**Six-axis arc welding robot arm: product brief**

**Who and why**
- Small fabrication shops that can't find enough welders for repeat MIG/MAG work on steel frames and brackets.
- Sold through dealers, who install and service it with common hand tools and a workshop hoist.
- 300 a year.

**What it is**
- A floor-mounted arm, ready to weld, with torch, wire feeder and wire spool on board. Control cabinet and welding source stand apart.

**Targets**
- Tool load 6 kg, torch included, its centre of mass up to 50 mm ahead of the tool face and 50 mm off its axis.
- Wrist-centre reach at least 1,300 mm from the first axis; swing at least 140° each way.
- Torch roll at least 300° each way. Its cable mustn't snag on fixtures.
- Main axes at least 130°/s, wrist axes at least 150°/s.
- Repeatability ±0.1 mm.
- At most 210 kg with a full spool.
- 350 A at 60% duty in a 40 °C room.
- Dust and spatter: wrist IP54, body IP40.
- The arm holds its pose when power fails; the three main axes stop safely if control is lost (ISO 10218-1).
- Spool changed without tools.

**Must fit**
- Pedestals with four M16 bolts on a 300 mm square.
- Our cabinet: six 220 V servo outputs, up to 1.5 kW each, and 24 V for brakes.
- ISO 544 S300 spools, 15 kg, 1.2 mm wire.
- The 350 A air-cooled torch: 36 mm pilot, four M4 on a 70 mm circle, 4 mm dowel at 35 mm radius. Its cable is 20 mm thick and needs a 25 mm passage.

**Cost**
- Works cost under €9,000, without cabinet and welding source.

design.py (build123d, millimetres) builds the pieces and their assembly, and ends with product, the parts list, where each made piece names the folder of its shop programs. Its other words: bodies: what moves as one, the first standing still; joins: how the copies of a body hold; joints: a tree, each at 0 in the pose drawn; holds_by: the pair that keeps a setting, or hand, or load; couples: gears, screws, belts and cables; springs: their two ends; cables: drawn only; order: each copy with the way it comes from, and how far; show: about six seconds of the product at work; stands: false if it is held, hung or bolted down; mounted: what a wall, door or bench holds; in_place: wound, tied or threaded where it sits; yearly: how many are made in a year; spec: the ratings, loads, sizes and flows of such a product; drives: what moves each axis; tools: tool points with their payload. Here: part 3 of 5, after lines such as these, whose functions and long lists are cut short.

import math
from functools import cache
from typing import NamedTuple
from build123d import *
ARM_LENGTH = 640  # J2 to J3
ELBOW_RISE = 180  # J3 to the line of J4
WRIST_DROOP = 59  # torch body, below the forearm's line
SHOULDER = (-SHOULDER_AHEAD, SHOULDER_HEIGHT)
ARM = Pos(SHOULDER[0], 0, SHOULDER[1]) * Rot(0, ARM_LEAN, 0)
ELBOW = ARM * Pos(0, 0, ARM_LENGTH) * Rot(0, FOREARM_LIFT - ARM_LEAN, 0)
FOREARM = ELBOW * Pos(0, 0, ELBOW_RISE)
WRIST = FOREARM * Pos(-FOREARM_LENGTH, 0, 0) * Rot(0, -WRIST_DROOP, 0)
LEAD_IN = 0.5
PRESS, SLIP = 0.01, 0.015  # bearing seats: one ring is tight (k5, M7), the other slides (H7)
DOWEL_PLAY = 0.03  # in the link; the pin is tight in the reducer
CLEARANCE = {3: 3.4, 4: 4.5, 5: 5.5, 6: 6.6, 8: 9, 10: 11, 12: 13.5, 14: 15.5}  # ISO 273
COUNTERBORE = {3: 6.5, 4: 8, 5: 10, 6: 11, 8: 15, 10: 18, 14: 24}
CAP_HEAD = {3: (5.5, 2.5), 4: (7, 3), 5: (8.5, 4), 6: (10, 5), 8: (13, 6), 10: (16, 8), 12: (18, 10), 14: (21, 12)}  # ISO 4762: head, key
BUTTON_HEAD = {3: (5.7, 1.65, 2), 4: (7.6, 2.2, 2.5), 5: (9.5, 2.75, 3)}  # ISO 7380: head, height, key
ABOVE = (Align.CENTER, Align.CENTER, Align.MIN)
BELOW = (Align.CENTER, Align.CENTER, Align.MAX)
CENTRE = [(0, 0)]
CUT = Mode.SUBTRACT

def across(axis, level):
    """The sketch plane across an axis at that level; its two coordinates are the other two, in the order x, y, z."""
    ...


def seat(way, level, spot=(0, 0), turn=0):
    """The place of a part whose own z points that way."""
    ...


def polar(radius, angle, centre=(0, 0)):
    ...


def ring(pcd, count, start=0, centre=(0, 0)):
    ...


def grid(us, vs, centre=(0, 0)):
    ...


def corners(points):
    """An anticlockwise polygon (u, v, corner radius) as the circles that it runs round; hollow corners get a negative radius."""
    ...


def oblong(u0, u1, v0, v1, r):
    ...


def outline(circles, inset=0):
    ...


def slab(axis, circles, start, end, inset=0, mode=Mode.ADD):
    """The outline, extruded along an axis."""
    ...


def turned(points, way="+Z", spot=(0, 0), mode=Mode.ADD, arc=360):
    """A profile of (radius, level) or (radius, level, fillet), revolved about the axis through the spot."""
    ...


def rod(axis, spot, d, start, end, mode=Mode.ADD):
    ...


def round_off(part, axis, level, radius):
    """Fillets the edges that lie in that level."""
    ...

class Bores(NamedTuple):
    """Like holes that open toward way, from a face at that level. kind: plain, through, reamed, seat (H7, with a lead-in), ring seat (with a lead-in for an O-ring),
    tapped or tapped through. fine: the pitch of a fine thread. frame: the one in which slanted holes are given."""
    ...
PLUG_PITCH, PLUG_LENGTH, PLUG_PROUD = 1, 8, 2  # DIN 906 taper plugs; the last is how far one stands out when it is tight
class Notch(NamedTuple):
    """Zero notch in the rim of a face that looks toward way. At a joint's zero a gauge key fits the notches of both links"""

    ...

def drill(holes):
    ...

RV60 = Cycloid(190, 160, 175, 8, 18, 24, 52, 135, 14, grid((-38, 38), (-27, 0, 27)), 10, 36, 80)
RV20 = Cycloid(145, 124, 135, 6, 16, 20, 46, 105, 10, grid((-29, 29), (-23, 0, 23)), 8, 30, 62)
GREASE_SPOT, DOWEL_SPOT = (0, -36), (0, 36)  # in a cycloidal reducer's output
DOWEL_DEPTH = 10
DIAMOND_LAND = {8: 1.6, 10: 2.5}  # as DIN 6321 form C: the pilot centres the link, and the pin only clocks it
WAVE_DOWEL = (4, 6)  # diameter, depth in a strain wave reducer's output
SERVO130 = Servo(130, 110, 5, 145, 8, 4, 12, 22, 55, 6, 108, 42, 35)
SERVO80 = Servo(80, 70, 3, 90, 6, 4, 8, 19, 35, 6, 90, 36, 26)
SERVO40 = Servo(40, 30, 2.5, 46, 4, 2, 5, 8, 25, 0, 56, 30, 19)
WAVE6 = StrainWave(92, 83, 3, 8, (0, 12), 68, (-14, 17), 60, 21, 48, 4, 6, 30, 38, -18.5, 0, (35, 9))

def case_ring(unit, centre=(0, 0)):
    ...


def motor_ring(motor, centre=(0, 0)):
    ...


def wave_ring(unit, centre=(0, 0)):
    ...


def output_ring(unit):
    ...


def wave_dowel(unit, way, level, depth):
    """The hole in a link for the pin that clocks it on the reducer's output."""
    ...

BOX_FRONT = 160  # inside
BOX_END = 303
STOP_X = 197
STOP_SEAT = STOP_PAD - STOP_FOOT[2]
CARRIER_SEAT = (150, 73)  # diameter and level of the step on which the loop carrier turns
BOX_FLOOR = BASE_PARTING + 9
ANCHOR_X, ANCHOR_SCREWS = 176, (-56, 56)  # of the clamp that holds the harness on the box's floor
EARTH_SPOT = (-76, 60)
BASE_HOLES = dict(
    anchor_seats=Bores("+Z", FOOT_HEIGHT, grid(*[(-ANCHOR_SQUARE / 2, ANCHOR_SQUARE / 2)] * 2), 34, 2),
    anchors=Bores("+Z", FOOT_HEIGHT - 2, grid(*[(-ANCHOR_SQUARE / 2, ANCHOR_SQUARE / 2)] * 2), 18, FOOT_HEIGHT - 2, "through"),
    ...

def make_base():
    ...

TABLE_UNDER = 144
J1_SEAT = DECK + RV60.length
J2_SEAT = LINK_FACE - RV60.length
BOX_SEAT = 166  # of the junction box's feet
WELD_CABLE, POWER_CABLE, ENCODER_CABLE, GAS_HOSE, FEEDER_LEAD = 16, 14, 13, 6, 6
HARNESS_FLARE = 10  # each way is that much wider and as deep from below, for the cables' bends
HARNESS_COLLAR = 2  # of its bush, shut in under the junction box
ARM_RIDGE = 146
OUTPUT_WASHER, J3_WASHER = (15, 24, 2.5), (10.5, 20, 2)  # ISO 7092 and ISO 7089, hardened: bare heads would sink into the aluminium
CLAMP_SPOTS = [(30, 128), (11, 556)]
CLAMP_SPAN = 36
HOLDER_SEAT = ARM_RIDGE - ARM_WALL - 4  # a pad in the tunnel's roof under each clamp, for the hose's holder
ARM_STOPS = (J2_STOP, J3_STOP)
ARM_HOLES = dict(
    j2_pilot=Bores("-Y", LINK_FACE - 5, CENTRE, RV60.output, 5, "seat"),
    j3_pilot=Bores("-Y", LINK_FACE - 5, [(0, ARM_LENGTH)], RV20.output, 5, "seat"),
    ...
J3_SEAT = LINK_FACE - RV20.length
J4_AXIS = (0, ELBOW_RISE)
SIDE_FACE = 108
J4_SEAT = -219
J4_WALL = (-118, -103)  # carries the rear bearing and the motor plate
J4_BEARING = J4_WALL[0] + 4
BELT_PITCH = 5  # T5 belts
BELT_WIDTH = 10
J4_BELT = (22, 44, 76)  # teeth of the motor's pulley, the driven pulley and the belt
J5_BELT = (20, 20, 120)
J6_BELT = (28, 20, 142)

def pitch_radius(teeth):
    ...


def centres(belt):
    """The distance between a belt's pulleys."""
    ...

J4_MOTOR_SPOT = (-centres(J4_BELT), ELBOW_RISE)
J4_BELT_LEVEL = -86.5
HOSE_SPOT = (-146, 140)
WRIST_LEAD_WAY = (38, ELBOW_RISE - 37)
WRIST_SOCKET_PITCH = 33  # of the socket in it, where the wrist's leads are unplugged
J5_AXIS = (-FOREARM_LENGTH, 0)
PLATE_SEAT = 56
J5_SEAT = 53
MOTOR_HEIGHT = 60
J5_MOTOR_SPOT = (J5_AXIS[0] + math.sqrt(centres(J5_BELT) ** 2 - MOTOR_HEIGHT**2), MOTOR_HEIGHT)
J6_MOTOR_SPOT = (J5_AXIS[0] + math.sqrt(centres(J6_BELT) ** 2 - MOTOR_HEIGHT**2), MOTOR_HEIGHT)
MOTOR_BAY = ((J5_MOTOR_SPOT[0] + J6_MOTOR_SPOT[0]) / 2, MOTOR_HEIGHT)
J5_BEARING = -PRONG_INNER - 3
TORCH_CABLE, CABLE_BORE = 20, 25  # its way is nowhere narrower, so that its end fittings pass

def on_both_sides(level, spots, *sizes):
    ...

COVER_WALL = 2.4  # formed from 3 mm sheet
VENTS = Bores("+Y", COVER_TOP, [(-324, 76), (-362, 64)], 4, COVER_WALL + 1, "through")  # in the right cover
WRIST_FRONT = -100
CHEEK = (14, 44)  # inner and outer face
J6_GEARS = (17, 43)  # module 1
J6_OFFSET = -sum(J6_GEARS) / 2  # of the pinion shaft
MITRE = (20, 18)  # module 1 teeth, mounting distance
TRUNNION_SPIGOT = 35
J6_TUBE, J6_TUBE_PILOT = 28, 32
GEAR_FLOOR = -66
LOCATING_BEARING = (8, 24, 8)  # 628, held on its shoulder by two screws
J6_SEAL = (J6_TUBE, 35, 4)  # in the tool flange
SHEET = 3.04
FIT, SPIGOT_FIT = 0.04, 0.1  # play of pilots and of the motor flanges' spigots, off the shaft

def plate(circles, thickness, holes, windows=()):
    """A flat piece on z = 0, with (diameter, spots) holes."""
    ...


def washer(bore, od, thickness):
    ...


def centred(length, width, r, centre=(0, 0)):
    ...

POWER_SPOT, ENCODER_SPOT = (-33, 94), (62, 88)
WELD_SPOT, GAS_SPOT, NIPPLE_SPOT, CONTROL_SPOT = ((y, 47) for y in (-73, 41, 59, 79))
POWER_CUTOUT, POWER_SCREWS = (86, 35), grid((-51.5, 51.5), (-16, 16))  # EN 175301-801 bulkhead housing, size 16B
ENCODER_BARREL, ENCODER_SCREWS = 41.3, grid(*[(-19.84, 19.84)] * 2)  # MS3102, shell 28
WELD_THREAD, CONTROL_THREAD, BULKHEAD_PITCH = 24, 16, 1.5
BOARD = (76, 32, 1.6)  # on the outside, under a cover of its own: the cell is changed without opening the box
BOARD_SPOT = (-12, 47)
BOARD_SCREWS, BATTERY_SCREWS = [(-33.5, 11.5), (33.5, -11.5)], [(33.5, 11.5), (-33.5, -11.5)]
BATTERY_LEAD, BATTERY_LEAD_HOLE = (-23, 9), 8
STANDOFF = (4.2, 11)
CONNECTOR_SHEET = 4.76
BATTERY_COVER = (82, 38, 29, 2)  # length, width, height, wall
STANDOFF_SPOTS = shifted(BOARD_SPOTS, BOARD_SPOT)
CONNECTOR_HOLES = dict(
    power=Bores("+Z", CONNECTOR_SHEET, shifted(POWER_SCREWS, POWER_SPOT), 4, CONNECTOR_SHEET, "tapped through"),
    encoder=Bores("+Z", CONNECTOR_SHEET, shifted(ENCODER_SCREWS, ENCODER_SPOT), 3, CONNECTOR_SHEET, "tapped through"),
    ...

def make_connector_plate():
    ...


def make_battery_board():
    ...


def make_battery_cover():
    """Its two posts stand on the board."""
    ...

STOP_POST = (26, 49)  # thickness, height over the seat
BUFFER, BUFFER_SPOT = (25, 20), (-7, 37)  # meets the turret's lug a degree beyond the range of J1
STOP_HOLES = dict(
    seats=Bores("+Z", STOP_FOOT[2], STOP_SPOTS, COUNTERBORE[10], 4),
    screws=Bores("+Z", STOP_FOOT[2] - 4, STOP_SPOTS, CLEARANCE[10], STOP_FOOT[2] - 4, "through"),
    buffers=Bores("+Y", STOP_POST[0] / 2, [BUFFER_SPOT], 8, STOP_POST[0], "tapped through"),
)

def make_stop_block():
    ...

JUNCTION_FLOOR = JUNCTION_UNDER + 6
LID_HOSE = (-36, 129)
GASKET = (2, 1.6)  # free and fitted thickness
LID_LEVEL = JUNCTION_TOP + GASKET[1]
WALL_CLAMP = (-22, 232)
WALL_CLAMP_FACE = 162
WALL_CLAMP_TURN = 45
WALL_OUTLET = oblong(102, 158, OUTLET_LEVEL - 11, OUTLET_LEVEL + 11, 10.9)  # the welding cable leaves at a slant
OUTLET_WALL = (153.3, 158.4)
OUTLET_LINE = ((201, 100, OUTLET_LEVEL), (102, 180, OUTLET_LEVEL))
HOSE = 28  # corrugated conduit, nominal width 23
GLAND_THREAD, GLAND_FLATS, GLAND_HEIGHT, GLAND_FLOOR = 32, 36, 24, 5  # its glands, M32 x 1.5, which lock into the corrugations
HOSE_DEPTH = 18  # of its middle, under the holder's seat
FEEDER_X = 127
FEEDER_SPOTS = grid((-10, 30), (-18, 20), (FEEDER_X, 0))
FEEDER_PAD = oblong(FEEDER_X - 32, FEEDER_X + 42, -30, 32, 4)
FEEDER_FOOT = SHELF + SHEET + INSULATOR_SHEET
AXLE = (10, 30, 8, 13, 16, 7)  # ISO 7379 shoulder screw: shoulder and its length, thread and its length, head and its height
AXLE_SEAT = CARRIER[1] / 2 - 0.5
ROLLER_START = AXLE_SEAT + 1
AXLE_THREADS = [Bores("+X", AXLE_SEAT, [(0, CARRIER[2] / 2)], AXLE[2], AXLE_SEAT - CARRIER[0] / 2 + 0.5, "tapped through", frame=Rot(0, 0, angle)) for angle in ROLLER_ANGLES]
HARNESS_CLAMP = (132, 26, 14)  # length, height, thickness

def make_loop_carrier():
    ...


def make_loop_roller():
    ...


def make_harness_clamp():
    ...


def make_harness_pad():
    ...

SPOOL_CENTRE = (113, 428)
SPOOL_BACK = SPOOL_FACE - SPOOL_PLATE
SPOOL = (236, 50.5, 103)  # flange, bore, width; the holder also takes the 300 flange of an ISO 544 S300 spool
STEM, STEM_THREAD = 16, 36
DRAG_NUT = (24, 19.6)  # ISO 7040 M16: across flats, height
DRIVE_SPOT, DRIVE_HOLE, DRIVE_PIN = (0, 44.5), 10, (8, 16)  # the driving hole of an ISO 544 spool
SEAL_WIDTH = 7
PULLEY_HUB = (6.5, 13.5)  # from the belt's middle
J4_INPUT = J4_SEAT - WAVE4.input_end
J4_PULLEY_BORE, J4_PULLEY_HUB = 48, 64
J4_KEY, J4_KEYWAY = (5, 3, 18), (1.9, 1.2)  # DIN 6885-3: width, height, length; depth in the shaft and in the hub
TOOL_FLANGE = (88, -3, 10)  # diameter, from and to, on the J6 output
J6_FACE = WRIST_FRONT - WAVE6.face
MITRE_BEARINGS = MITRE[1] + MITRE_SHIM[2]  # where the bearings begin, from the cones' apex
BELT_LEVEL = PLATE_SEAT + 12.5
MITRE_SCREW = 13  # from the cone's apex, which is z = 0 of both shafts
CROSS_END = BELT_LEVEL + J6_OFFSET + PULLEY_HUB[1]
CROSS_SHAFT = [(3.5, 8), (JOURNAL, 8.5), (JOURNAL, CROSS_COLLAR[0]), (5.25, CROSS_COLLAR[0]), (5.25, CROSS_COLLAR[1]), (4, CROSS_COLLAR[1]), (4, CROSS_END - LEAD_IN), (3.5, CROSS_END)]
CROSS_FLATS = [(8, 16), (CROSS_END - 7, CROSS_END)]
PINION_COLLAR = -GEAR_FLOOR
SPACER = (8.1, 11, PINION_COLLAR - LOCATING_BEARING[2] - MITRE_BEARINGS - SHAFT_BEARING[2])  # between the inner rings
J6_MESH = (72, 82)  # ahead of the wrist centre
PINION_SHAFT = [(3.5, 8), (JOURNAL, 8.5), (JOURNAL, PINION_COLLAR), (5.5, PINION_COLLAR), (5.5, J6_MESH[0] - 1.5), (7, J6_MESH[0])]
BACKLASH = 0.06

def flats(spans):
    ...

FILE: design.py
def spur_teeth(teeth):
    """Involute teeth of module 1 and 20 degrees, the first one along x."""
    pitch, base = teeth / 2, teeth / 2 * math.cos(math.radians(20))
    involute = lambda r: math.tan(a := math.acos(min(base / r, 1))) - a
    half = lambda r: math.degrees((math.pi / 2 - BACKLASH) / teeth + involute(pitch) - involute(r))
    flank, edges = (pitch - 1.25, pitch - 0.1, pitch + 1), []
    for k in range(teeth):
        middle = 360 * k / teeth
        rising, falling = [polar(r, middle - half(r)) for r in flank], [polar(r, middle + half(r)) for r in flank[::-1]]
        edges += [Edge.make_three_point_arc(*rising), Edge.make_line(rising[2], falling[0]), Edge.make_three_point_arc(*falling), Edge.make_line(falling[2], polar(flank[0], middle + 360 / teeth - half(flank[0])))]
    return Face(Wire(edges))


def make_cross_shaft():
    with BuildPart() as shaft:
        turned([(0, 8), *CROSS_SHAFT, (0, CROSS_END)])
        flats(CROSS_FLATS)
    return shaft.part


def make_pinion_shaft():
    with BuildPart() as shaft:
        turned([(0, 8), *PINION_SHAFT, (0, J6_MESH[0])])
        extrude(Plane.XY.offset(J6_MESH[0]) * spur_teeth(J6_GEARS[0]), amount=J6_MESH[1] - J6_MESH[0], dir=(0, 0, 1))
        flats(CROSS_FLATS[:1])
    return shaft.part


def make_bearing_spacer():
    return washer(*SPACER)


J6_INPUT = WRIST_FRONT - WAVE6.input_end
J6_GEAR_BORE, J6_GEAR_WIDTH = WAVE6.stub[0] - 0.04, WAVE6.stub[1]  # shrunk onto the reducer's input, against its shoulder
J6_GEAR_INSIDE = [(J6_GEAR_BORE / 2 + LEAD_IN, 0), (J6_GEAR_BORE / 2, LEAD_IN), (J6_GEAR_BORE / 2, J6_GEAR_WIDTH)]


def make_j6_gear():
    with BuildPart() as gear:
        extrude(spur_teeth(J6_GEARS[1]), amount=J6_GEAR_WIDTH, dir=(0, 0, 1))
        turned([(0, 0), *J6_GEAR_INSIDE, (0, J6_GEAR_WIDTH)], mode=CUT)
    return gear.part


TOOL_PILOT = 36  # H7, with four M4 on a 70 circle and a 4 mm dowel hole
TOOL_SPOTS = ring(70, 4, 45)
TOOL_DOWEL = [(35, 0)]
SEAL_SEAT = [(J6_SEAL[1] / 2 + LEAD_IN, 0), (J6_SEAL[1] / 2, LEAD_IN), (J6_SEAL[1] / 2, J6_SEAL[2]), (J6_TUBE / 2 + 1, J6_SEAL[2])]
TOOL_OUTSIDE = [(TOOL_FLANGE[0] / 2 - 0.5, TOOL_FLANGE[1]), (TOOL_FLANGE[0] / 2, TOOL_FLANGE[1] + 0.5), (TOOL_FLANGE[0] / 2, TOOL_FLANGE[2] - 2), (TOOL_FLANGE[0] / 2 - 2, TOOL_FLANGE[2])]
TOOL_INSIDE = [(WAVE6.output / 2 + LEAD_IN, TOOL_FLANGE[1]), (WAVE6.output / 2, TOOL_FLANGE[1] + LEAD_IN), (WAVE6.output / 2, 0), *SEAL_SEAT, (J6_TUBE / 2 + 1, 7), (TOOL_PILOT / 2, 7), (TOOL_PILOT / 2, TOOL_FLANGE[2] - LEAD_IN), (TOOL_PILOT / 2 + LEAD_IN, TOOL_FLANGE[2])]

TOOL_HOLES = dict(
    seats=Bores("+Z", TOOL_FLANGE[2], output_ring(WAVE6), COUNTERBORE[4], 4.5),
    screws=Bores("+Z", TOOL_FLANGE[2] - 4.5, output_ring(WAVE6), CLEARANCE[4], TOOL_FLANGE[2] - 4.5, "through"),
    tool=Bores("+Z", TOOL_FLANGE[2], TOOL_SPOTS, 4, TOOL_FLANGE[2] - TOOL_FLANGE[1], "tapped through"),
    dowel=Bores("+Z", TOOL_FLANGE[2], TOOL_DOWEL, 4 - PRESS, 6),
    output_dowel=wave_dowel(WAVE6, "+Z", TOOL_FLANGE[2], TOOL_FLANGE[2] + 0.5),
    zero=Notch("+Z", TOOL_FLANGE[2], (0, 0), -90, TOOL_FLANGE[0] / 2 - 5, TOOL_FLANGE[0] / 2),
)
TORCH_INSULATOR = 5
INSULATOR_SPIGOT = [((TOOL_PILOT - FIT) / 2 - LEAD_IN, 2.5), ((TOOL_PILOT - FIT) / 2, 2), ((TOOL_PILOT - FIT) / 2, 0), (40, 0)]  # one into the flange, one into the sensor
INSULATOR_OUTSIDE = [(r, -z) for r, z in INSULATOR_SPIGOT] + [(r, TORCH_INSULATOR + z) for r, z in INSULATOR_SPIGOT[::-1]]
SENSOR_BUSH = (4, 6, 8, 10)  # as FEEDER_BUSH
INSULATOR_HOLES = dict(
    screws=Bores("+Z", TORCH_INSULATOR, TOOL_SPOTS, SENSOR_BUSH[1], TORCH_INSULATOR, "through"),
    dowel=Bores("+Z", TORCH_INSULATOR, TOOL_DOWEL, 4 + DOWEL_PLAY, TORCH_INSULATOR, "reamed"),
)


def make_tool_flange():
    with BuildPart() as flange:
        turned(TOOL_OUTSIDE + TOOL_INSIDE[::-1])
        drill(TOOL_HOLES)
    return flange.part


def make_torch_insulator():
    with BuildPart() as disc:
        turned(INSULATOR_OUTSIDE + [(CABLE_BORE / 2, INSULATOR_OUTSIDE[k][1]) for k in (-1, 0)])
        drill(INSULATOR_HOLES)
    return disc.part


# ---------------------------------------------------------------- bought: fasteners, bearings, seals
def hex_socket(key, top, depth):
    extrude(Plane.XY.offset(top) * Face(Wire.make_polygon(ring(key / math.cos(math.radians(30)), 6))), amount=depth, dir=(0, 0, -1), mode=CUT)


def shank(d, length):
    return [(0, -length), (0.4 * d, -length), (d / 2, 0.1 * d - length), (d / 2, 0)]


@cache
def cap_screw(d, length):
    head, key = CAP_HEAD[d]
    with BuildPart() as screw:
        turned([*shank(d, length), (head / 2, 0), (head / 2, 0.9 * d), (head / 2 - 0.1 * d, d), (0, d)])
        hex_socket(key, d, 0.55 * d)
    return screw.part


@cache
def button_screw(d, length):
    head, height, key = BUTTON_HEAD[d]
    with BuildPart() as screw:
        turned([*shank(d, length), (head / 2, 0), (head / 2, 0.15 * height), (0.45 * head, 0.4 * height), (0.2 * head, height), (0, height)])
        hex_socket(key, height, 0.7 * height)
    return screw.part


@cache
def set_screw(d, length):
    with BuildPart() as screw:
        turned([*shank(d, length), (0, 0)])
        hex_socket(d / 2, 0, 0.4 * min(d, length))
    return screw.part


@cache
def taper_plug(d):
    """DIN 906, taper 1 in 16; z = 0 is its top."""
    large, small = d / 2 + PLUG_LENGTH / 64, d / 2 - PLUG_LENGTH / 64
    with BuildPart() as plug:
        turned([(0, -PLUG_LENGTH), (small - 0.6, -PLUG_LENGTH), (small, 0.6 - PLUG_LENGTH), (large, 0), (0, 0)])
        hex_socket(d / 2, 0, PLUG_LENGTH / 2)
    return plug.part


def make_roller_axle():
    shoulder, length, thread, threaded, head, height = AXLE
    with BuildPart() as screw:
        turned([*shank(thread, threaded), (shoulder / 2, 0), (shoulder / 2, length), (head / 2, length), (head / 2, length + height, 0.6), (0, length + height)])
        hex_socket(5, length + height, 4.2)
    return screw.part


def hexagon(flats, start, end):
    extrude(Plane.XY.offset(start) * Face(Wire.make_polygon(ring(flats / math.cos(math.radians(30)), 6))), amount=end - start, dir=(0, 0, 1))


def grease_nipple(tail=0):
    """tail: the length of a spigot for a tube."""
    with BuildPart() as nipple:
        turned([(0, -6), (4, -6), (4, 0), (4, 4), (2.2, 4.5), (2.2, 6.5), (3.25, 8), (2.4, 11), (0, 11)])
        hexagon(10, 0, 4)
        if tail:
            rod("Z", (0, 0), 4, -6 - tail, -6)
        Hole(0.8)
    return nipple.part


def tube_coupling(thread, flats, tail=0):
    """Push-in coupling for 6 mm tube."""
    with BuildPart() as coupling:
        turned([(0, -6), (thread / 2, -6), (thread / 2, 0), (5, 0), (5, 14), (0, 14)])
        hexagon(flats, 0, 6)
        if tail:
            rod("Z", (0, 0), thread - 2, -6 - tail, -6)
        rod("Z", (0, 0), 6, 3, 14, CUT)
        Hole(2)
    return coupling.part


def lock_nut(thread, flats, height):
    with BuildPart() as nut:
        hexagon(flats, 0, height)
        Hole(thread / 2)
    return nut.part


def make_drag_nut():
    flats, height = DRAG_NUT
    with BuildPart() as nut:
        hexagon(flats, 0, 14.8)
        turned([(0, 14.8), (11.3, 14.8), (11.3, height - 1.7), (9.6, height), (0, height)])
        Hole(STEM / 2)
    return nut.part


@cache
def dowel(d, length):
    with BuildPart() as pin:
        Cylinder(d / 2, length, align=ABOVE)
        chamfer(pin.edges().filter_by(GeomType.CIRCLE), 0.1 * d)
    return pin.part


@cache
def diamond_dowel(d):
    """Round in the reducer; in the link it bears on two lands, which lie across the line to the joint's axis."""
    land = DIAMOND_LAND[d] / 2
    edge = math.sqrt((d / 2) ** 2 - land**2)
    with BuildPart() as pin:
        add(dowel(d, 2 * DOWEL_DEPTH))
        with BuildSketch(Plane.XY.offset(DOWEL_DEPTH)):
            Polygon((-edge, land), (0, land + edge * math.tan(math.radians(30))), (edge, land), (d, land), (d, d), (-d, d), (-d, land), align=None)
            mirror(about=Plane.XZ)
        extrude(amount=DOWEL_DEPTH, dir=(0, 0, 1), mode=CUT)
    return pin.part


def make_eye_bolt():
    with BuildPart() as eye:
        turned([*shank(6, 11), (8.5, 0), (7, 6), (0, 6)])
        with Locations(Pos(0, 0, 17) * Rot(90, 0, 0)):
            Torus(11, 3)
    return eye.part


@cache
def bearing_ring(size, outer):
    bore, od, width = size
    race = bore + 0.32 * (od - bore)
    return washer(race + 0.4, od, width) if outer else washer(bore, race, width)


def o_ring(unit):
    return Torus(unit.body / 2 - 1, 1.5)


def shaft_seal(bore, outside, width=SEAL_WIDTH):
    shaft, od, wall = bore / 2, outside / 2, 0.2 * width
    with BuildPart() as seal:
        turned([(shaft + 0.6, 0), (od, 0), (od, width), (od - wall, width), (od - wall, wall), (shaft + 1.8 * wall, wall), (shaft + 1.4 * wall, width - 1), (shaft + 0.4 * wall, width - 1), (shaft - 0.2, 0.6 * width)])
    return seal.part


BUSH_GRIP = 0.15  # interference of the nylon bushes on the guard tubes


def tube_bush(d, wall):
    """Pushed over the tube's end, which is z = 0; the cables run on its bell mouth."""
    seat_r, bore, outside = (d - BUSH_GRIP) / 2, d / 2 - wall, round(d / 2 + 3)
    with BuildPart() as bush:
        turned([(seat_r, -5), (outside, -5), (outside, 4, 0.4), (bore, 4, 3), (bore, 0), (seat_r, 0)])
    return bush.part


def make_blanking_plug():
    with BuildPart() as plug:
        turned([(0, -8), (3.7, -8), (4.1, -7), (4.1, 0), (5.5, 0), (5.5, 1.5, 0.6), (0, 1.5)])
    return plug.part


def make_sealing_cap():
    with BuildPart() as cap:
        turned([(0, 0), (TRUNNION_SPIGOT / 2, 0), (TRUNNION_SPIGOT / 2, 4), (TRUNNION_SPIGOT / 2 - 1.5, 4), (TRUNNION_SPIGOT / 2 - 1.5, 1.5), (0, 1.5)])
    return cap.part


BUSH_FLANGE = 1.5


def insulating_bush(screw, hole, length, flange):
    with BuildPart() as bush:
        turned([(screw / 2 + 0.15, -length), (hole / 2 - 0.15, -length), (hole / 2 - 0.15, 0), (flange / 2, 0), (flange / 2, BUSH_FLANGE), (screw / 2 + 0.15, BUSH_FLANGE)])
    return bush.part


def harness_bush(hole, cables):
    """z = 0 is the seat of the junction box, which shuts its collar in. Its web grips the cables, so that the loops don't pull at their branches."""
    r, low, web, collar = hole / 2 + 0.2, TABLE_UNDER + HARNESS_FLARE - 2 - BOX_SEAT, JUNCTION_FLOOR - 2 - BOX_SEAT, hole / 2 + HARNESS_COLLAR
    with BuildPart() as bush:
        turned([(0, web), (r - 1.7, web), (r - 1.7, low, 1), (r, low), (r, -HARNESS_COLLAR), (collar, -HARNESS_COLLAR), (collar, 0), (r, 0), (r, web + 7), (r - 1, web + 8), (0, web + 8)])
        for d, spot in cables:
            rod("Z", spot, d, web, web + 8, CUT)
    return bush.part


def make_earth_lug():
    with BuildPart() as lug:
        slab("Z", [(0, 0, 5), (12, 0, 3)], 0, 1)
        rod("X", (0, 3), 5.6, 7, 16)
        rod("X", (0, 3), 4, 9, 16, CUT)
        rod("Z", (0, 0), 5.3, 0, 1, CUT)
    return lug.part


def grommet(hole, bore, wall):
    with BuildPart() as rubber:
        turned([(bore / 2, -2), (hole / 2 + 1.2, -2), (hole / 2 + 1.2, 0), (hole / 2, 0), (hole / 2, wall), (hole / 2 + 3, wall), (hole / 2 + 2, wall + 4), (bore / 2, wall + 4)])
    return rubber.part


def lead_grommet(hole, leads, wall=SHEET):
    with BuildPart() as rubber:
        add(grommet(hole, 0, wall))
        for d, spot in leads:
            rod("Z", spot, d, -2, wall + 4, CUT)
    return rubber.part


def make_hose_gland():
    """The claws that lock into the hose's corrugations are left out"""
    with BuildPart() as gland:
        turned([(0, -11), (GLAND_THREAD / 2, -11), (GLAND_THREAD / 2, 0), (17.5, 0), (17.5, GLAND_HEIGHT, 1.5), (0, GLAND_HEIGHT)])
        hexagon(GLAND_FLATS, 0, GLAND_FLOOR)
        rod("Z", (0, 0), HOSE, GLAND_FLOOR, GLAND_HEIGHT, CUT)
        Hole(12.5)
    return gland.part


HOLDER_THREADS = Bores("-Z", 0, ring(CLAMP_SPAN, 2), 5, 13)


def make_hose_holder():
    """z = 0 is its foot. Its hinge and the rib that locks into the hose's corrugations are left out"""
    r, half = HOSE / 2 + 4, CLAMP_SPAN / 2 + 6
    with BuildPart() as holder:
        slab("Y", [(2 - half, 2, 2), (half - 2, 2, 2), (half - 2, HOSE_DEPTH - 3, 2), (0, HOSE_DEPTH, r), (2 - half, HOSE_DEPTH - 3, 2)], -8, 8)
        rod("Y", (0, HOSE_DEPTH), HOSE, -8, 8, CUT)
        HOLDER_THREADS.cut()
    return holder.part


def make_vent_plug():
    r, under = VENTS.d / 2, -COVER_WALL
    with BuildPart() as plug:
        turned([(0, 1.6), (r + 1.2, 1.6, 0.6), (r + 1.5, 0), (r, 0), (r, under), (r + 0.4, under), (r - 0.3, under - 2), (1, under - 2), (1, 0.8), (0, 0.8)])
    return plug.part


def make_outlet_grommet():
    """A blind grommet, pierced to grip the welding cable."""
    (inner, outer), (first, last) = OUTLET_WALL, map(Vector, OUTLET_LINE)
    with BuildPart() as rubber:
        for start, end, inset in ((inner - 1.5, inner, -1.2), (inner, outer, 0), (outer, outer + 1.5, -3)):
            slab("Y", WALL_OUTLET, start, end, inset)
        with Locations(Plane(first, z_dir=last - first)):
            Cylinder(WELD_CABLE / 2, (last - first).length, align=ABOVE, mode=CUT)
    return rubber.part


def stop_buffer(d, height):
    with BuildPart() as buffer:
        turned([*shank(8, 10), (d / 2, 0), (d / 2, height, 2), (0, height)])
    return buffer.part


CLAMP_WALL = 3


def make_saddle_clamp():
    r, t = WELD_CABLE / 2, CLAMP_WALL
    with BuildPart() as clamp:
        slab("Z", oblong(-CLAMP_SPAN / 2 - 6, CLAMP_SPAN / 2 + 6, -7, 7, 5), 0, t)
        slab("Y", oblong(-r - t, r + t, -20, 2 * r + t, r + t - 0.1), -7, 7)
        slab("Y", oblong(-r, r, -30, 2 * r, r - 0.1), -7, 7, mode=CUT)
        split(bisect_by=Plane.XY, keep=Keep.TOP)
        with GridLocations(CLAMP_SPAN, 0, 2, 1):
            Hole(CLEARANCE[5] / 2)
    return clamp.part


SOCKET_BODY = 18


def contacts(d, spots, level, length):
    with Locations(*[(*spot, level) for spot in spots]):
        Cylinder(d / 2, length, align=ABOVE)


def make_encoder_socket():
    with BuildPart() as socket:
        add(plate(centred(50.8, 50.8, 5), 3, [(3.73, ENCODER_SCREWS)]))
        turned([(0, -SOCKET_BODY), (ENCODER_BARREL / 2, -SOCKET_BODY), (ENCODER_BARREL / 2, 1), (22.2, 1), (22.2, 20), (19, 20), (19, 6), (0, 6)])
        with Locations((0, 18.5, 6)):
            Box(3, 3, 14, align=ABOVE)  # key
        contacts(1.6, [(0, 0), *ring(10, 6), *ring(20, 12), *ring(30, 18)], 6, 10)
    return socket.part


def make_power_socket():
    """Its four modules: J1, J2, the phases of J3 to J6, and the brakes. The earth contacts of the frame mate first."""
    with BuildPart() as socket:
        add(plate(centred(113, 43, 4), 4, [(CLEARANCE[4], POWER_SCREWS)]))
        slab("Z", centred(93.5, 43, 4), 0, 27)
        slab("Z", centred(84, 35, 2), 10, 27, mode=CUT)
        slab("Z", centred(POWER_CUTOUT[0] - 3, POWER_CUTOUT[1] - 1, 3), -SOCKET_BODY, 0)
        contacts(4, grid((-22, -7.3), (-9, 0, 9)), 10, 12)
        contacts(2.5, grid((4, 7.5, 11), (-10.5, -3.5, 3.5, 10.5)), 10, 12)
        contacts(1.6, grid((18.5, 22, 25.5), (-10.5, -3.5, 3.5, 10.5)), 10, 12)
        contacts(5, grid((-36, 36), (0,)), 10, 15)
        rod("X", (0, 18), 7, -50, -46)  # pins for the hood's latch
        rod("X", (0, 18), 7, 46, 50)
    return socket.part


def bulkhead_plug(thread, flange, height, pins, pin):
    """Insulated body with a nut behind the panel."""
    with BuildPart() as plug:
        turned([(0, -SOCKET_BODY), (thread / 2, -SOCKET_BODY), (thread / 2, 0), (flange / 2, 0), (flange / 2, 4), (0.4 * flange, 5), (0.4 * flange, height), (0.4 * flange - 2, height), (0.4 * flange - 2, 4), (0, 4)])
        contacts(pin, pins, 4, height - 6)
    return plug.part


def make_wrist_socket():
    with BuildPart() as socket:
        add(plate([(-WRIST_SOCKET_PITCH / 2, 0, 4), (0, -1, 12), (WRIST_SOCKET_PITCH / 2, 0, 4), (0, 1, 12)], 3, [(CLEARANCE[3], ring(WRIST_SOCKET_PITCH, 2))]))
        turned([(0, -17), (10.5, -17), (10.5, 1), (10, 3), (10, 13), (0, 13)])
        with Locations((0, 10, 3)):
            Box(3, 2, 10, align=ABOVE)  # key
    return socket.part


def make_wrist_plug():
    with BuildPart() as plug:
        turned([(10, 5), (13, 5), (13, 17), (10, 20), (10, 27), (0, 27), (0, 13), (10, 13)])
        with Locations((0, 10, 5)):
            Box(3, 2, 8, align=ABOVE, mode=CUT)
    return plug.part


# ---------------------------------------------------------------- bought: reducers
def cycloid_case(unit):
    r, low, top, inner = (unit.body - FIT) / 2, -unit.spigot, unit.length - 8, unit.output / 2 + 0.4
    with BuildPart() as case:
        turned([(inner, low), (r - 1, low), (r, low + 1), (r, -10), (r - 2.4, -10), (r - 2.4, -6), (r, -6), (r, 0), (unit.od / 2, 0), (unit.od / 2, unit.flange), (r, unit.flange), (r, top), (inner, top), (inner, unit.flange), (inner + 5, unit.flange), (inner + 5, 0), (inner, 0)])
        with Locations(*case_ring(unit)):
            Hole(CLEARANCE[unit.screw] / 2)
    return case.part


def cycloid_threads(unit):
    return Bores("+Z", unit.length, unit.bolts, unit.bolt, 1.7 * unit.bolt)


def cycloid_output(unit):
    """The carrier, with its discs and cranks as one ring."""
    r, low, stem = (unit.output - FIT) / 2, 1 - unit.spigot, unit.hub / 3 + 0.4
    with BuildPart() as carrier:
        turned([(stem, low), (r, low), (r, 0.3), (r + 5, 0.3), (r + 5, unit.flange - 0.3), (r, unit.flange - 0.3), (r, unit.length - 1), (r - 1, unit.length), (stem, unit.length)])
        cycloid_threads(unit).cut()
        with Locations(GREASE_SPOT):
            Hole(4)
        rod("Z", DOWEL_SPOT, unit.dowel, unit.length - DOWEL_DEPTH, unit.length, CUT)
    return carrier.part


def keyed_bore(motor, start, end):
    rod("Z", (0, 0), motor.shaft + 0.02, start, end, CUT)
    if motor.key:
        with Locations((0, 0, start)):
            Box(motor.shaft / 2 + 0.45 * motor.key, motor.key + 0.03, end - start, align=(Align.MIN, Align.CENTER, Align.MIN), mode=CUT)


END_SCREW_SEAT = 18  # beyond the motor's shaft
SEAL_LEAD = (4, 1.5)  # length and depth of the cone that opens the shaft seal's lip, as DIN 3760


def cycloid_input(unit, motor):
    """Keyed to the motor's shaft and drawn onto its end by a screw, it comes out with the motor."""
    low, stem, end, shoulder = 8 - unit.motor_face, unit.hub / 3, motor.shaft_length - unit.motor_face, 0.7 - unit.spigot
    with BuildPart() as gear:
        turned([(0, low), (unit.hub / 2 - 1, low), (unit.hub / 2, low + 2), (unit.hub / 2, shoulder - SEAL_LEAD[0]), (unit.hub / 2 - SEAL_LEAD[1], shoulder), (stem, shoulder), (stem, unit.length - 5), (stem - 1, unit.length - 4), (0, unit.length - 4)])
        keyed_bore(motor, low, end)
        rod("Z", (0, 0), COUNTERBORE[6], end + END_SCREW_SEAT, unit.length, CUT)
        Hole(CLEARANCE[6] / 2)
    return gear.part


def wave_shaft(unit):
    return unit.bore / 2 + 3 if unit.bore else 6


def wave_case(unit):
    r, inner, shaft = (unit.body - FIT) / 2, unit.output / 2 + 0.45, wave_shaft(unit) + 0.45
    (low, top), (under, over) = unit.case, unit.flange
    with BuildPart() as case:
        turned([(shaft, low), (r - 0.8, low), (r, low + 0.8), (r, under), (unit.od / 2, under), (unit.od / 2, over), (r, over), (r, top - 0.8), (r - 0.8, top), (inner, top), (inner, 2), (shaft, 2)])
        with Locations(*wave_ring(unit)):
            Hole(CLEARANCE[unit.screw] / 2)
    return case.part


def wave_threads(unit):
    return Bores("+Z", unit.face, output_ring(unit), unit.output_screw, 9)


def wave_output(unit):
    r, shaft = (unit.output - FIT) / 2, wave_shaft(unit) + 0.45
    with BuildPart() as disc:
        turned([(shaft, 2.3), (r, 2.3), (r, unit.face - 0.5), (r - 0.5, unit.face), (shaft, unit.face)])
        wave_threads(unit).cut()
        rod("Z", (unit.output_pcd / 2, 0), WAVE_DOWEL[0], unit.face - WAVE_DOWEL[1], unit.face, CUT)
    return disc.part


def wave_input_threads(unit):
    return Bores("-Z", unit.input_end, ring(unit.input_pcd, 6), 3, 5.4)


def wave_input(unit):
    end, step, shaft = (unit.input - FIT * bool(unit.bore)) / 2, unit.case[0] - 0.4, wave_shaft(unit)
    with BuildPart() as generator:
        turned([(unit.bore / 2, unit.input_end), (end, unit.input_end), (end, step), (shaft, step), (shaft, unit.face - 1), (unit.bore / 2, unit.face - 1)])
        if unit.input_pcd:
            wave_input_threads(unit).cut()
        elif unit.stub:
            add(Pos(0, 0, unit.input_end - unit.stub[1]) * washer(unit.bore, *unit.stub))
        else:
            flats([(unit.input_end, unit.input_end + 8)])
    return generator.part


# ---------------------------------------------------------------- bought: servo motors
PLUGS = {130: (28, 40), 80: (16, 20), 60: (16, 20), 40: (10, 10)}  # by frame: diameter, height


def servo_block(motor, frame, start, end):
    """A length of the motor's square body, with its corners fluted for the screws."""
    slab("Z", oblong(-frame / 2, frame / 2, -frame / 2, frame / 2, frame / 12), start, end)
    for spot in ring(motor.pcd + 0.2 * motor.frame, 4, 45):
        rod("Z", spot, CAP_HEAD[motor.screw][0] + 0.2 * motor.frame + 1, start, end, CUT)


def sockets(motor):
    """Of the power and brake lead, and of the encoder lead; each z points out of the motor."""
    side = motor.frame / 7
    return [Pos(motor.frame / 2, y, -z) * Rot(0, 90, 0) for y, z in ((-side, motor.stator + motor.brake / 2), (side, motor.stator + motor.brake + motor.encoder / 2))]


def socket(motor, which):
    d, height = PLUGS[motor.frame]
    with Locations(sockets(motor)[which]):
        Cylinder(0.35 * d, 0.35 * height, align=ABOVE)
        Box(d, d, 0.2 * motor.frame, align=BELOW)
        with Locations((0.35 * d, 0, 0)):
            Box(0.1 * d, 0.15 * d, 0.35 * height, align=ABOVE)


def servo_stator(motor):
    with BuildPart() as frame:
        servo_block(motor, motor.frame, -motor.stator, -motor.flange)
        add(Pos(0, 0, -motor.flange) * plate(oblong(*[-motor.frame / 2, motor.frame / 2] * 2, motor.frame / 14), motor.flange, [(CLEARANCE[motor.screw], motor_ring(motor))]))
        rod("Z", (0, 0), motor.pilot - FIT, 0, motor.pilot_length)
        rod("Z", (0, 0), 0.5 * motor.frame + 1, 8 - motor.stator, -motor.flange - 6, CUT)
        Hole(motor.shaft / 2 + 1.1)
    return frame.part


def shaft_thread(motor):
    return [Bores("+Z", motor.shaft_length, CENTRE, 6, 14)] if motor.shaft > 14 else []


def servo_rotor(motor):
    back = -motor.stator - motor.brake
    with BuildPart() as rotor:
        rod("Z", (0, 0), motor.shaft, 0, motor.shaft_length)
        rod("Z", (0, 0), motor.shaft + 2, back, motor.pilot_length)
        rod("Z", (0, 0), 0.5 * motor.frame, 8.2 - motor.stator, -motor.flange - 6.2)  # magnets
        rod("Z", (0, 0), 0.55 * motor.frame, back + motor.brake / 2 - 2, back + motor.brake / 2 + 2)  # brake disc
        rod("Z", (0, 0), 0.3 * motor.frame, back - 6, back)  # code disc
        if motor.key:
            with Locations((0, 0, motor.shaft_length - 2)):
                Box(motor.shaft / 2 + 0.4 * motor.key, motor.key, 0.6 * motor.shaft_length, align=(Align.MIN, Align.CENTER, Align.MAX))
        else:
            flats([(motor.shaft_length - 8, motor.shaft_length)])
        for thread in shaft_thread(motor):
            thread.cut()
    return rotor.part


def servo_brake(motor):
    back = -motor.stator - motor.brake
    with BuildPart() as brake:
        servo_block(motor, motor.frame - 1, back, -motor.stator)
        socket(motor, 0)
        rod("Z", (0, 0), 0.55 * motor.frame + 1, back + motor.brake / 2 - 2.2, back + motor.brake / 2 + 2.2, CUT)
        Hole(motor.shaft / 2 + 1.2)
    return brake.part


def servo_encoder(motor):
    back, half = -motor.stator - motor.brake, 0.335 * motor.frame
    with BuildPart() as cap:
        slab("Z", oblong(-half, half, -half, half, 0.6 * half), back - motor.encoder, back)
        round_off(cap, "Z", back - motor.encoder, motor.frame / 25)
        socket(motor, 1)
        rod("Z", (0, 0), 0.3 * motor.frame + 2, back - 8, back, CUT)
    return cap.part


def angle_plug(motor):
    """Keyed; its lead leaves along the motor, toward the flange."""
    d, height = PLUGS[motor.frame]
    with BuildPart() as plug:
        turned([(0, 0), (d / 2, 0), (d / 2, height, 0.2 * d), (0, height)])
        rod("X", (0, 0.66 * height), 0.6 * d, -0.9 * d, 0)
        rod("Z", (0, 0), 0.7 * d, 0, 0.35 * height, CUT)
        with Locations((0.35 * d, 0, 0)):
            Box(0.1 * d, 0.15 * d, 0.35 * height, align=ABOVE, mode=CUT)
    return plug.part


# ---------------------------------------------------------------- bought: belts, pulleys, mitre gears
BELT_TOOTH = [(-1.3, -0.42), (-0.87, -1.62), (0.87, -1.62), (1.3, -0.42)]  # along and outside the pitch line
BELT_BACK = 0.58
PULLEY_SCREW = sum(PULLEY_HUB) / 2


def pulley(teeth, bore, hub, motor=None):
    """z = 0 is the middle of the belt; the hub looks up, its set screw and the first groove along x."""
    r, face = pitch_radius(teeth) - 0.43, BELT_WIDTH / 2 + 0.5
    groove = [(-1.6, r), (-1.05, r - 1.35), (1.05, r - 1.35), (1.6, r)]
    with BuildPart() as wheel:
        extrude(Plane.XY.offset(-face) * Face(Wire.make_polygon([polar(radius, 360 * k / teeth + math.degrees(u / r)) for k in range(teeth) for u, radius in groove])), amount=2 * face, dir=(0, 0, 1))
        for way in (-1, 1):
            rod("Z", (0, 0), 2 * r + 4, way * face, way * PULLEY_HUB[0])
        rod("Z", (0, 0), hub, *PULLEY_HUB)
        keyed_bore(motor or SERVO40._replace(shaft=bore), -PULLEY_HUB[0], PULLEY_HUB[1])
        rod("X", (0, PULLEY_SCREW), 4, 0, hub, CUT)
    return wheel.part


def make_j4_driven_pulley():
    with BuildPart() as wheel:
        add(pulley(J4_BELT[1], J4_PULLEY_BORE, J4_PULLEY_HUB))
        Box(J4_PULLEY_BORE / 2 + J4_KEYWAY[1], J4_KEY[0] + 0.01, 2 * PULLEY_HUB[1], align=(Align.MIN, Align.CENTER, Align.CENTER), mode=CUT)
    return wheel.part


def belt_wrap(belt):
    """The angle at which the belt meets both pulleys, and the length of a straight run."""
    angle = math.acos((pitch_radius(belt[1]) - pitch_radius(belt[0])) / centres(belt))
    return angle, centres(belt) * math.sin(angle)


def belt_point(belt, s, out):
    """The driven pulley is at the origin and the motor along x; s runs anticlockwise from where the belt comes onto the driven pulley."""
    (angle, run), small, large = belt_wrap(belt), pitch_radius(belt[0]), pitch_radius(belt[1])
    s %= belt[2] * BELT_PITCH
    for centre, r, start, swept in (((0, 0), large, angle, 2 * (math.pi - angle)), ((centres(belt), 0), small, -angle, 2 * angle)):
        if s <= r * swept + run:
            normal = math.degrees(start + min(s / r, swept))
            return polar(max(s - r * swept, 0), normal + 90, polar(r + out, normal, centre))
        s -= r * swept + run
    return belt_point(belt, 0, out)


def first_tooth(belt, groove):
    return pitch_radius(belt[1]) * (math.radians(groove) - belt_wrap(belt)[0])


def motor_turn(belt, groove):
    """Where a groove of the motor's pulley stands when one of the driven pulley stands at that angle."""
    angle, run = belt_wrap(belt)
    ahead = (first_tooth(belt, groove) - 2 * pitch_radius(belt[1]) * (math.pi - angle) - run) % BELT_PITCH
    return math.degrees(ahead / pitch_radius(belt[0]) - angle)


def toothed_belt(belt, groove):
    back = outline([(0, 0, pitch_radius(belt[1]) + BELT_BACK), (centres(belt), 0, pitch_radius(belt[0]) + BELT_BACK)]).outer_wire()
    teeth = Wire.make_polygon([belt_point(belt, first_tooth(belt, groove) + k * BELT_PITCH + u, out) for k in range(belt[2]) for u, out in BELT_TOOTH])
    with BuildPart() as band:
        extrude(Plane.XY.offset(-BELT_WIDTH / 2) * Face(back, [teeth]), amount=BELT_WIDTH, dir=(0, 0, 1))
    return band.part


def make_mitre_gear():
    """The cone's apex is the origin; a tooth and the set screw lie along x."""
    flank = [(0.84, 5.3), (0.92, 5), (1, 4), (1.15, 1.6)]  # radius over height, half angle
    tooth = [(r, -a) for r, a in flank] + flank[::-1]
    with BuildPart() as gear:
        loft([Face(Wire.make_polygon([(*polar(r * z, 360 * k / MITRE[0] + a), z) for k in range(MITRE[0]) for r, a in tooth])) for z in (7, 9.3)], ruled=True)
        turned([(0, 9.3), (7.6, 9.3), (8, 10), (8, MITRE[1] - 1), (5.25, MITRE[1] - 1), (5.25, MITRE[1]), (0, MITRE[1])])
        Hole(4.01)
        rod("X", (0, MITRE_SCREW), 3, 0, 10, CUT)
    return gear.part


# ---------------------------------------------------------------- bought: welding equipment
SENSOR_LENGTH = 90
NECK_D = 17
NECK_STRAIGHT = 44
NECK_BEND = (90, 24)  # radius, angle
NECK_END = 40
NOZZLE = (21, 58)
NECK_TIP = Pos(0, NECK_BEND[0], NECK_STRAIGHT) * Rot(-NECK_BEND[1], 0, 0) * Pos(0, -NECK_BEND[0], NECK_END)


def make_shock_sensor():
    with BuildPart() as sensor:
        turned([(8, SENSOR_LENGTH - 14), (CABLE_BORE / 2, SENSOR_LENGTH - 14), (CABLE_BORE / 2, 3), (TOOL_PILOT / 2, 3), (TOOL_PILOT / 2, LEAD_IN), (TOOL_PILOT / 2 + LEAD_IN, 0), (40, 0), (40, 5), (27, 5), (27, 10), (39, 18, 3), (39, 58, 4), (30, 66), (26, 68), (26, 74), (22, 76), (21, SENSOR_LENGTH, 2), (8, SENSOR_LENGTH)])
        for spot in TOOL_SPOTS:
            rod("Z", spot, SENSOR_BUSH[1], 0, 5, CUT)
            rod("Z", spot, 12, 5, SENSOR_LENGTH, CUT)
        rod("Z", TOOL_DOWEL[0], 4 + DOWEL_PLAY, 0, 6, CUT)
        rod("X", (0, 42), 14, 36, 40, CUT)  # window of its lamp
    return sensor.part


def make_swan_neck():
    bend = Pos(0, NECK_BEND[0], NECK_STRAIGHT)
    with BuildPart() as neck:
        turned([(2.5, -14), (8, -14), (8, 0), (13, 0), (13, 14), (10.5, 17), (NECK_D / 2, 17), (NECK_D / 2, NECK_STRAIGHT), (2.5, NECK_STRAIGHT)])
        revolve(Plane.XY.offset(NECK_STRAIGHT) * Face(Wire.make_circle(NECK_D / 2), [Wire.make_circle(2.5)]), Axis(bend.position, (-1, 0, 0)), NECK_BEND[1])
        rod("X", (13, 7), 10, -8, 8)  # lug of its clamp, and the screw's head
        add(seat("+X", 8, (13, 7)) * cap_screw(5, 10))
        with BuildPart(mode=Mode.PRIVATE) as end:
            turned([(2.5, -NECK_END), (NECK_D / 2, -NECK_END), (NECK_D / 2, 0), (8, 0), (8, 10), (5.5, 10), (5.5, 30), (3, 30), (3, 20), (2.5, 20)])
            rod("X", (0, 15), 2.5, -6, 6, CUT)  # gas ports
        add(NECK_TIP * end.part)
    return neck.part


def make_gas_nozzle():
    r, length = NOZZLE[0] / 2, NOZZLE[1]
    with BuildPart() as nozzle:
        turned([(8, 0), (r, 0), (r, length - 16), (8.5, length), (7, length), (8.6, length - 16), (8.6, 12), (8, 12)])
    return nozzle.part


def make_contact_tip():
    with BuildPart() as tip:
        turned([(0.7, -8), (3, -8), (3, 0), (4, 0), (4, 20), (2.5, 28), (0.7, 28)])
    return tip.part


FEED_MOTOR = (FEEDER_X, 168)  # x, z
FEED_ROLL = 15
FEEDER_ENDS = (62, 184)
FEEDER_POWER, FEEDER_GAS, FEEDER_CONTROL, FEEDER_PORTS = (73, ELBOW_RISE), (90, ELBOW_RISE), (104, 138), 22  # its terminal, gas inlet and socket
FEEDER_THREADS = Bores("-Z", FEEDER_FOOT, FEEDER_SPOTS, 6, 11)


def make_wire_feeder():
    with BuildPart() as body:
        slab("Z", FEEDER_PAD, FEEDER_FOOT, FEEDER_FOOT + 12, 1)
        slab("Y", corners([(100, FEEDER_FOOT + 6, 2), (164, FEEDER_FOOT + 6, 2), (176, 200, 10), (120, 216, 10), (66, 204, 8), (66, 140, 12)]), -22, -8)
        for start, end, d in ((FEEDER_ENDS[0], 98, 30), (FEEDER_ENDS[1] - 30, FEEDER_ENDS[1], 20)):  # torch socket and wire inlet
            rod("X", J4_AXIS, d, start, end)
        for (x, z), d in ((FEEDER_POWER, 16), (FEEDER_GAS, 10)):
            rod("Y", (x, z), d, 8, FEEDER_PORTS)
        rod("Y", FEEDER_CONTROL, 14, -8, 6)
        rod("X", J4_AXIS, 4, *FEEDER_ENDS, CUT)
        slab("Y", corners([(67, 197, 3), (104, 197, 3), (108, 214, 3), (67, 207, 3)]), -9, 8)  # pressure lever and its knob
        turned([(0, 204), (3, 204), (3, 212), (8, 212), (9, 246, 2), (0, 246)], spot=(72, 1))
        FEEDER_THREADS.cut()
        add(feeder_motor())
    return body.part


def feeder_motor():
    """Printed-armature gear motor."""
    with BuildPart() as motor:
        turned([(0, 21), (47, 21), (47, 32), (60, 32), (60, 42, 2), (52, 44), (50, 58, 4), (24, 58), (22, 64, 2), (0, 64)], "-Y", FEED_MOTOR)
        split(bisect_by=across("Z", FEEDER_FOOT + 0.5), keep=Keep.TOP)
        for spot in ring(111, 4, 45, FEED_MOTOR) + ring(72, 3, 90, FEED_MOTOR):
            rod("Y", spot, 7, -40, -46 if math.dist(spot, FEED_MOTOR) > 50 else -60)
    return motor.part


def make_feed_roll():
    with BuildPart() as roll:
        turned([(0, -8), (8, -8), (8, -5), (FEED_ROLL, -5), (FEED_ROLL, -0.7), (FEED_ROLL - 0.6, 0), (FEED_ROLL, 0.7), (FEED_ROLL, 5), (6, 5), (6, 10), (0, 10)])
    return roll.part


def make_wire_spool():
    r, bore, width = SPOOL[0] / 2, SPOOL[1] / 2, SPOOL[2]
    with BuildPart() as spool:
        turned([(bore, 0), (36, 0), (36, 4), (30, 6), (30, 46), (58, 46), (58, 0), (r, 0, 1.5), (r, 4), (r - 5, 4), (r - 5, width - 4), (r, width - 4), (r, width, 1.5), (58, width), (58, 52), (30, 52), (30, width - 6), (34, width - 4), (34, width), (bore, width)])
        for spot in ring(88, 6, 0):
            rod("Z", spot, 24, 44, 54, CUT)
        slab("Z", centred(18, 32, 1, DRIVE_SPOT), 0, 14)
        rod("Z", DRIVE_SPOT, DRIVE_HOLE, 0, 14, CUT)
    return spool.part


def make_spool_knob():
    with BuildPart() as knob:
        turned([*shank(8, 20), (12, 0), (12, 4), (22, 6), (22, 15, 3), (0, 15)])
        for spot in ring(52, 6):
            rod("Z", spot, 14, 3, 16, CUT)
    return knob.part


def make_conduit_fitting():
    with BuildPart() as fitting:
        turned([(2, -20), (5, -20), (5, 0), (7.5, 0), (7.5, 14), (6.5, 15), (6.5, 19), (4.5, 19), (4.5, 4), (2, 4)])
    return fitting.part


# ---------------------------------------------------------------- places
FLIP = Rot(180, 0, 0)
J1_UNIT = seat("-Z", J1_SEAT)
J2_UNIT = seat("+Y", J2_SEAT, SHOULDER)
J3_UNIT = ELBOW * seat("+Y", J3_SEAT)
J1_OUTPUT = seat("-Z", J1_SEAT, turn=90)
J2_OUTPUT = ARM * seat("+Y", J2_SEAT, turn=180)
J3_OUTPUT = ARM * seat("+Y", J3_SEAT, (0, ARM_LENGTH), 180)
J5_OUTPUT = WRIST * seat("-Y", J5_SEAT)

J4_UNIT = ELBOW * seat("-X", J4_SEAT, J4_AXIS)
J5_UNIT = FOREARM * seat("-Y", J5_SEAT, J5_AXIS)
J6_UNIT = WRIST * seat("-X", WRIST_FRONT)
J1_SERVO = J1_UNIT * Pos(0, 0, -RV60.motor_face)
J2_SERVO = J2_UNIT * Pos(0, 0, -RV60.motor_face)
J3_SERVO = J3_UNIT * Pos(0, 0, -RV20.motor_face)
J4_SERVO = ELBOW * seat("+X", J4_WALL[1], J4_MOTOR_SPOT, -90)
J5_SERVO = FOREARM * seat("+Y", PLATE_SEAT, J5_MOTOR_SPOT, 180)
J6_SERVO = FOREARM * seat("-Y", -PLATE_SEAT, J6_MOTOR_SPOT)
J5_SLOPE = -math.degrees(math.asin(MOTOR_HEIGHT / centres(J5_BELT)))
J6_SLOPE = math.degrees(math.asin(MOTOR_HEIGHT / centres(J6_BELT)))
J4_GROOVE, J5_GROOVE, J6_GROOVE = -90, 0, WRIST_DROOP - J6_SLOPE
J4_RUN = ELBOW * seat("+X", J4_BELT_LEVEL, J4_AXIS, 180)
J5_RUN = FOREARM * seat("+Y", BELT_LEVEL, J5_AXIS, J5_SLOPE)
J6_RUN = FOREARM * seat("-Y", -BELT_LEVEL, J5_AXIS, J6_SLOPE)
J4_WHEEL, J5_WHEEL, J6_WHEEL = J4_RUN * Rot(0, 0, J4_GROOVE), J5_RUN * Rot(0, 0, J5_GROOVE), J6_RUN * Rot(0, 0, J6_GROOVE)
J4_SPIN, J5_SPIN, J6_SPIN = (run * Pos(centres(belt), 0, 0) * Rot(0, 0, motor_turn(belt, groove)) for run, belt, groove in ((J4_RUN, J4_BELT, J4_GROOVE), (J5_RUN, J5_BELT, J5_GROOVE), (J6_RUN, J6_BELT, J6_GROOVE)))
J4_SHAFT = ELBOW * seat("+X", J4_INPUT, J4_AXIS)
WRIST_SOCKET = ELBOW * seat("+X", J4_WALL[1], WRIST_LEAD_WAY, 45)
CROSS = WRIST * seat("-Y", J6_OFFSET)
LONG = WRIST * seat("-X", 0, (J6_OFFSET, 0), 180 / MITRE[0])
J6_GEAR_TURN = 180 + (180 - J6_GEARS[0] * 180 / MITRE[0] * -1) / J6_GEARS[1]
J6_RING = WRIST * seat("+X", J6_INPUT, turn=J6_GEAR_TURN)
TRUNNION = WRIST * seat("-Y", -CHEEK[1])
TOOL = WRIST * seat("-X", J6_FACE)
SENSOR = TOOL * Pos(0, 0, TOOL_FLANGE[2] + TORCH_INSULATOR)
TORCH = SENSOR * Pos(0, 0, SENSOR_LENGTH)
RIGHT_PLATE = FOREARM * seat("+Y", PLATE_SEAT, MOTOR_BAY, 180)
LEFT_PLATE = FOREARM * seat("-Y", -PLATE_SEAT, MOTOR_BAY)
REAR_PLATE = seat("+X", BOX_END)
PANEL = REAR_PLATE * Pos(0, 0, CONNECTOR_SHEET)
BOARD_PLACE = REAR_PLATE * Pos(*BOARD_SPOT, STANDOFF[1])
EARTH = seat("+X", BOX_FRONT, EARTH_SPOT, 90)
STOP = Pos(STOP_X, 0, STOP_SEAT)
DRIVE_ROLL, IDLE_ROLL = (ELBOW * seat("+Y", 0, (FEEDER_X, ELBOW_RISE + way * FEED_ROLL)) for way in (-1, 1))
REEL = seat("-Y", SPOOL_BACK, SPOOL_CENTRE)
GUIDE_PLACE = seat("-Y", SPOOL_BACK)
CARRIER_PLACE = Pos(0, 0, CARRIER_SEAT[1])
AXLES = [CARRIER_PLACE * thread.places()[0] for thread in AXLE_THREADS]
J6_SLEEVE = WRIST * seat("-X", GEAR_FLOOR)
HOLDERS = [ARM * seat("-Y", HOLDER_SEAT, spot) for spot in CLAMP_SPOTS]
GLANDS = [Pos(*LID_HOSE, LID_LEVEL + SHEET), ELBOW * seat("+Y", SIDE_FACE + SHEET, HOSE_SPOT)]
ARM_BUFFERS = [ARM * stop.thread(way).places()[0] for stop in ARM_STOPS for way in (-1, 1)]
CLAMPS = [ARM * seat("+Y", ARM_RIDGE, spot) for spot in CLAMP_SPOTS] + [seat("+Y", WALL_CLAMP_FACE, WALL_CLAMP, -WALL_CLAMP_TURN)]


def at(frame, bores, lift=0):
    return [frame * place for place in bores.places(lift)]


def on(frame, spots, level):
    return [frame * Pos(*spot, level) for spot in spots]


def fitted(piece, *groups):
    return [place * piece for group in groups for place in group]


def motor_screws(frame, motor):
    return [place * FLIP for place in on(frame, motor_ring(motor), -motor.flange)]


def radial(frame, radius, level):
    return frame * Pos(radius, 0, level) * Rot(0, 90, 0)


if __name__ == "__main__":
    origin = Pos()
    big_servos, wrist_servos = [J1_SERVO, J2_SERVO], [J5_SERVO, J6_SERVO]
    rotor40, plug16 = servo_rotor(SERVO40), angle_plug(SERVO80)
    cross_bearing, pinion_bearing, locating_bearing = CROSS * Pos(0, 0, MITRE_BEARINGS), LONG * Pos(0, 0, MITRE_BEARINGS), LONG * Pos(0, 0, PINION_COLLAR - LOCATING_BEARING[2])
    thin_bearings = [ELBOW * seat("+X", J4_BEARING, J4_AXIS), FOREARM * seat("-Y", J5_BEARING, J5_AXIS)]
    assembly = Compound(children=[
        origin * make_base(),  # Base-1
        REAR_PLATE * make_connector_plate(),  # Connector plate-1
        *fitted(button_screw(5, 12), at(origin, BASE_HOLES["plate"], CONNECTOR_SHEET)),  # Connector plate screw
        PANEL * Pos(POWER_SPOT) * make_power_socket(),  # Power socket-1
        *fitted(button_screw(4, 8), at(REAR_PLATE, CONNECTOR_HOLES["power"], 4)),  # Socket screw
        PANEL * Pos(ENCODER_SPOT) * make_encoder_socket(),  # Encoder socket-1
        *fitted(button_screw(3, 8), at(REAR_PLATE, CONNECTOR_HOLES["encoder"], 3)),  # Encoder socket screw
        PANEL * Pos(WELD_SPOT) * bulkhead_plug(WELD_THREAD, 33, 28, CENTRE, 13),  # Welding socket-1
        REAR_PLATE * Pos(WELD_SPOT) * FLIP * lock_nut(WELD_THREAD, 29, 6),  # Welding socket nut-1
        PANEL * Pos(CONTROL_SPOT) * bulkhead_plug(CONTROL_THREAD, 20, 14, ring(7, 6), 1.5),  # Feeder socket-1
        REAR_PLATE * Pos(CONTROL_SPOT) * FLIP * lock_nut(CONTROL_THREAD, 19, 4),  # Feeder socket nut-1
        REAR_PLATE * Pos(GAS_SPOT) * FLIP * tube_coupling(10, 13, 18),  # Gas coupling-1
        PANEL * Pos(NIPPLE_SPOT) * grease_nipple(10),  # Bulkhead nipple-1
        *fitted(tube_coupling(8, 12), at(origin, BASE_HOLES["grease"])),  # Grease coupling
        *fitted(washer(3, *STANDOFF), on(REAR_PLATE, STANDOFF_SPOTS, 0)),  # Standoff
        REAR_PLATE * Pos(BOARD_SPOT) * Pos(BATTERY_LEAD) * grommet(BATTERY_LEAD_HOLE, 3, CONNECTOR_SHEET),  # Battery grommet-1
        BOARD_PLACE * make_battery_board(),  # Battery board-1
        *fitted(button_screw(3, 8), on(BOARD_PLACE, BOARD_SCREWS, BOARD[2])),  # Board screw
        PANEL * Pos(BOARD_SPOT) * make_battery_cover(),  # Battery cover-1
        *fitted(cap_screw(3, 30), on(PANEL * Pos(BOARD_SPOT), BATTERY_SCREWS, BATTERY_COVER[2])),  # Battery cover screw
        EARTH * make_earth_lug(),  # Earth lug-1
        EARTH * Pos(0, 0, 1) * washer(5.3, 10, 1),  # Earth lock washer-1
        EARTH * Pos(0, 0, 2) * cap_screw(5, 10),  # Earth stud-1
        Pos(ANCHOR_X, 0, BOX_FLOOR) * make_harness_pad(),  # Harness pad-1
        seat("+X", ANCHOR_X - HARNESS_CLAMP[2] / 2, (0, BOX_FLOOR + GASKET[1])) * make_harness_clamp(),  # Harness clamp-1
        *fitted(cap_screw(6, 25), at(origin, BASE_HOLES["clamp"])),  # Harness clamp screw
        CARRIER_PLACE * make_loop_carrier(),  # Loop carrier-1
        *fitted(make_loop_roller(), [frame * Pos(0, 0, ROLLER_START - AXLE_SEAT) for frame in AXLES]),  # Loop roller
        *fitted(make_roller_axle(), AXLES),  # Roller axle
        STOP * make_stop_block(),  # Stop block-1
        *fitted(cap_screw(10, 30), at(STOP, STOP_HOLES["screws"])),  # Stop screw
        *fitted(stop_buffer(*BUFFER), [STOP * place for bores in on_both_sides(STOP_POST[0] / 2, [BUFFER_SPOT], *BUFFER) for place in bores.places()]),  # Buffer
        *fitted(cycloid_case(RV60), [J1_UNIT, J2_UNIT]),  # Large reducer case
        *fitted(cycloid_output(RV60), [J1_OUTPUT, J2_OUTPUT]),  # Large reducer output
        *fitted(diamond_dowel(RV60.dowel), *[on(frame, [DOWEL_SPOT], RV60.length - DOWEL_DEPTH) for frame in (J1_OUTPUT, J2_OUTPUT)]),  # Large dowel
        *fitted(cycloid_input(RV60, SERVO130), [J1_UNIT, J2_UNIT]),  # Large reducer input gear
        *fitted(o_ring(RV60), [J1_UNIT * Pos(0, 0, -8), J2_UNIT * Pos(0, 0, -8)]),  # Large O-ring
        *fitted(cap_screw(8, 40), on(J1_UNIT, case_ring(RV60), RV60.flange), on(J2_UNIT, case_ring(RV60), RV60.flange)),  # Large case screw
        *fitted(cap_screw(14, 35), at(origin, BASE_HOLES["bolt_seats"], -3), at(ARM, ARM_HOLES["j2_bolts"], OUTPUT_WASHER[2])),  # Large output bolt
        *fitted(washer(*OUTPUT_WASHER), at(ARM, ARM_HOLES["j2_bolts"])),  # Output washer
        *fitted(cap_screw(6, 30), [frame * Pos(0, 0, size.shaft_length + END_SCREW_SEAT) for frame, size in ((J1_SERVO, SERVO130), (J2_SERVO, SERVO130), (J3_SERVO, SERVO80))]),  # Input gear screw
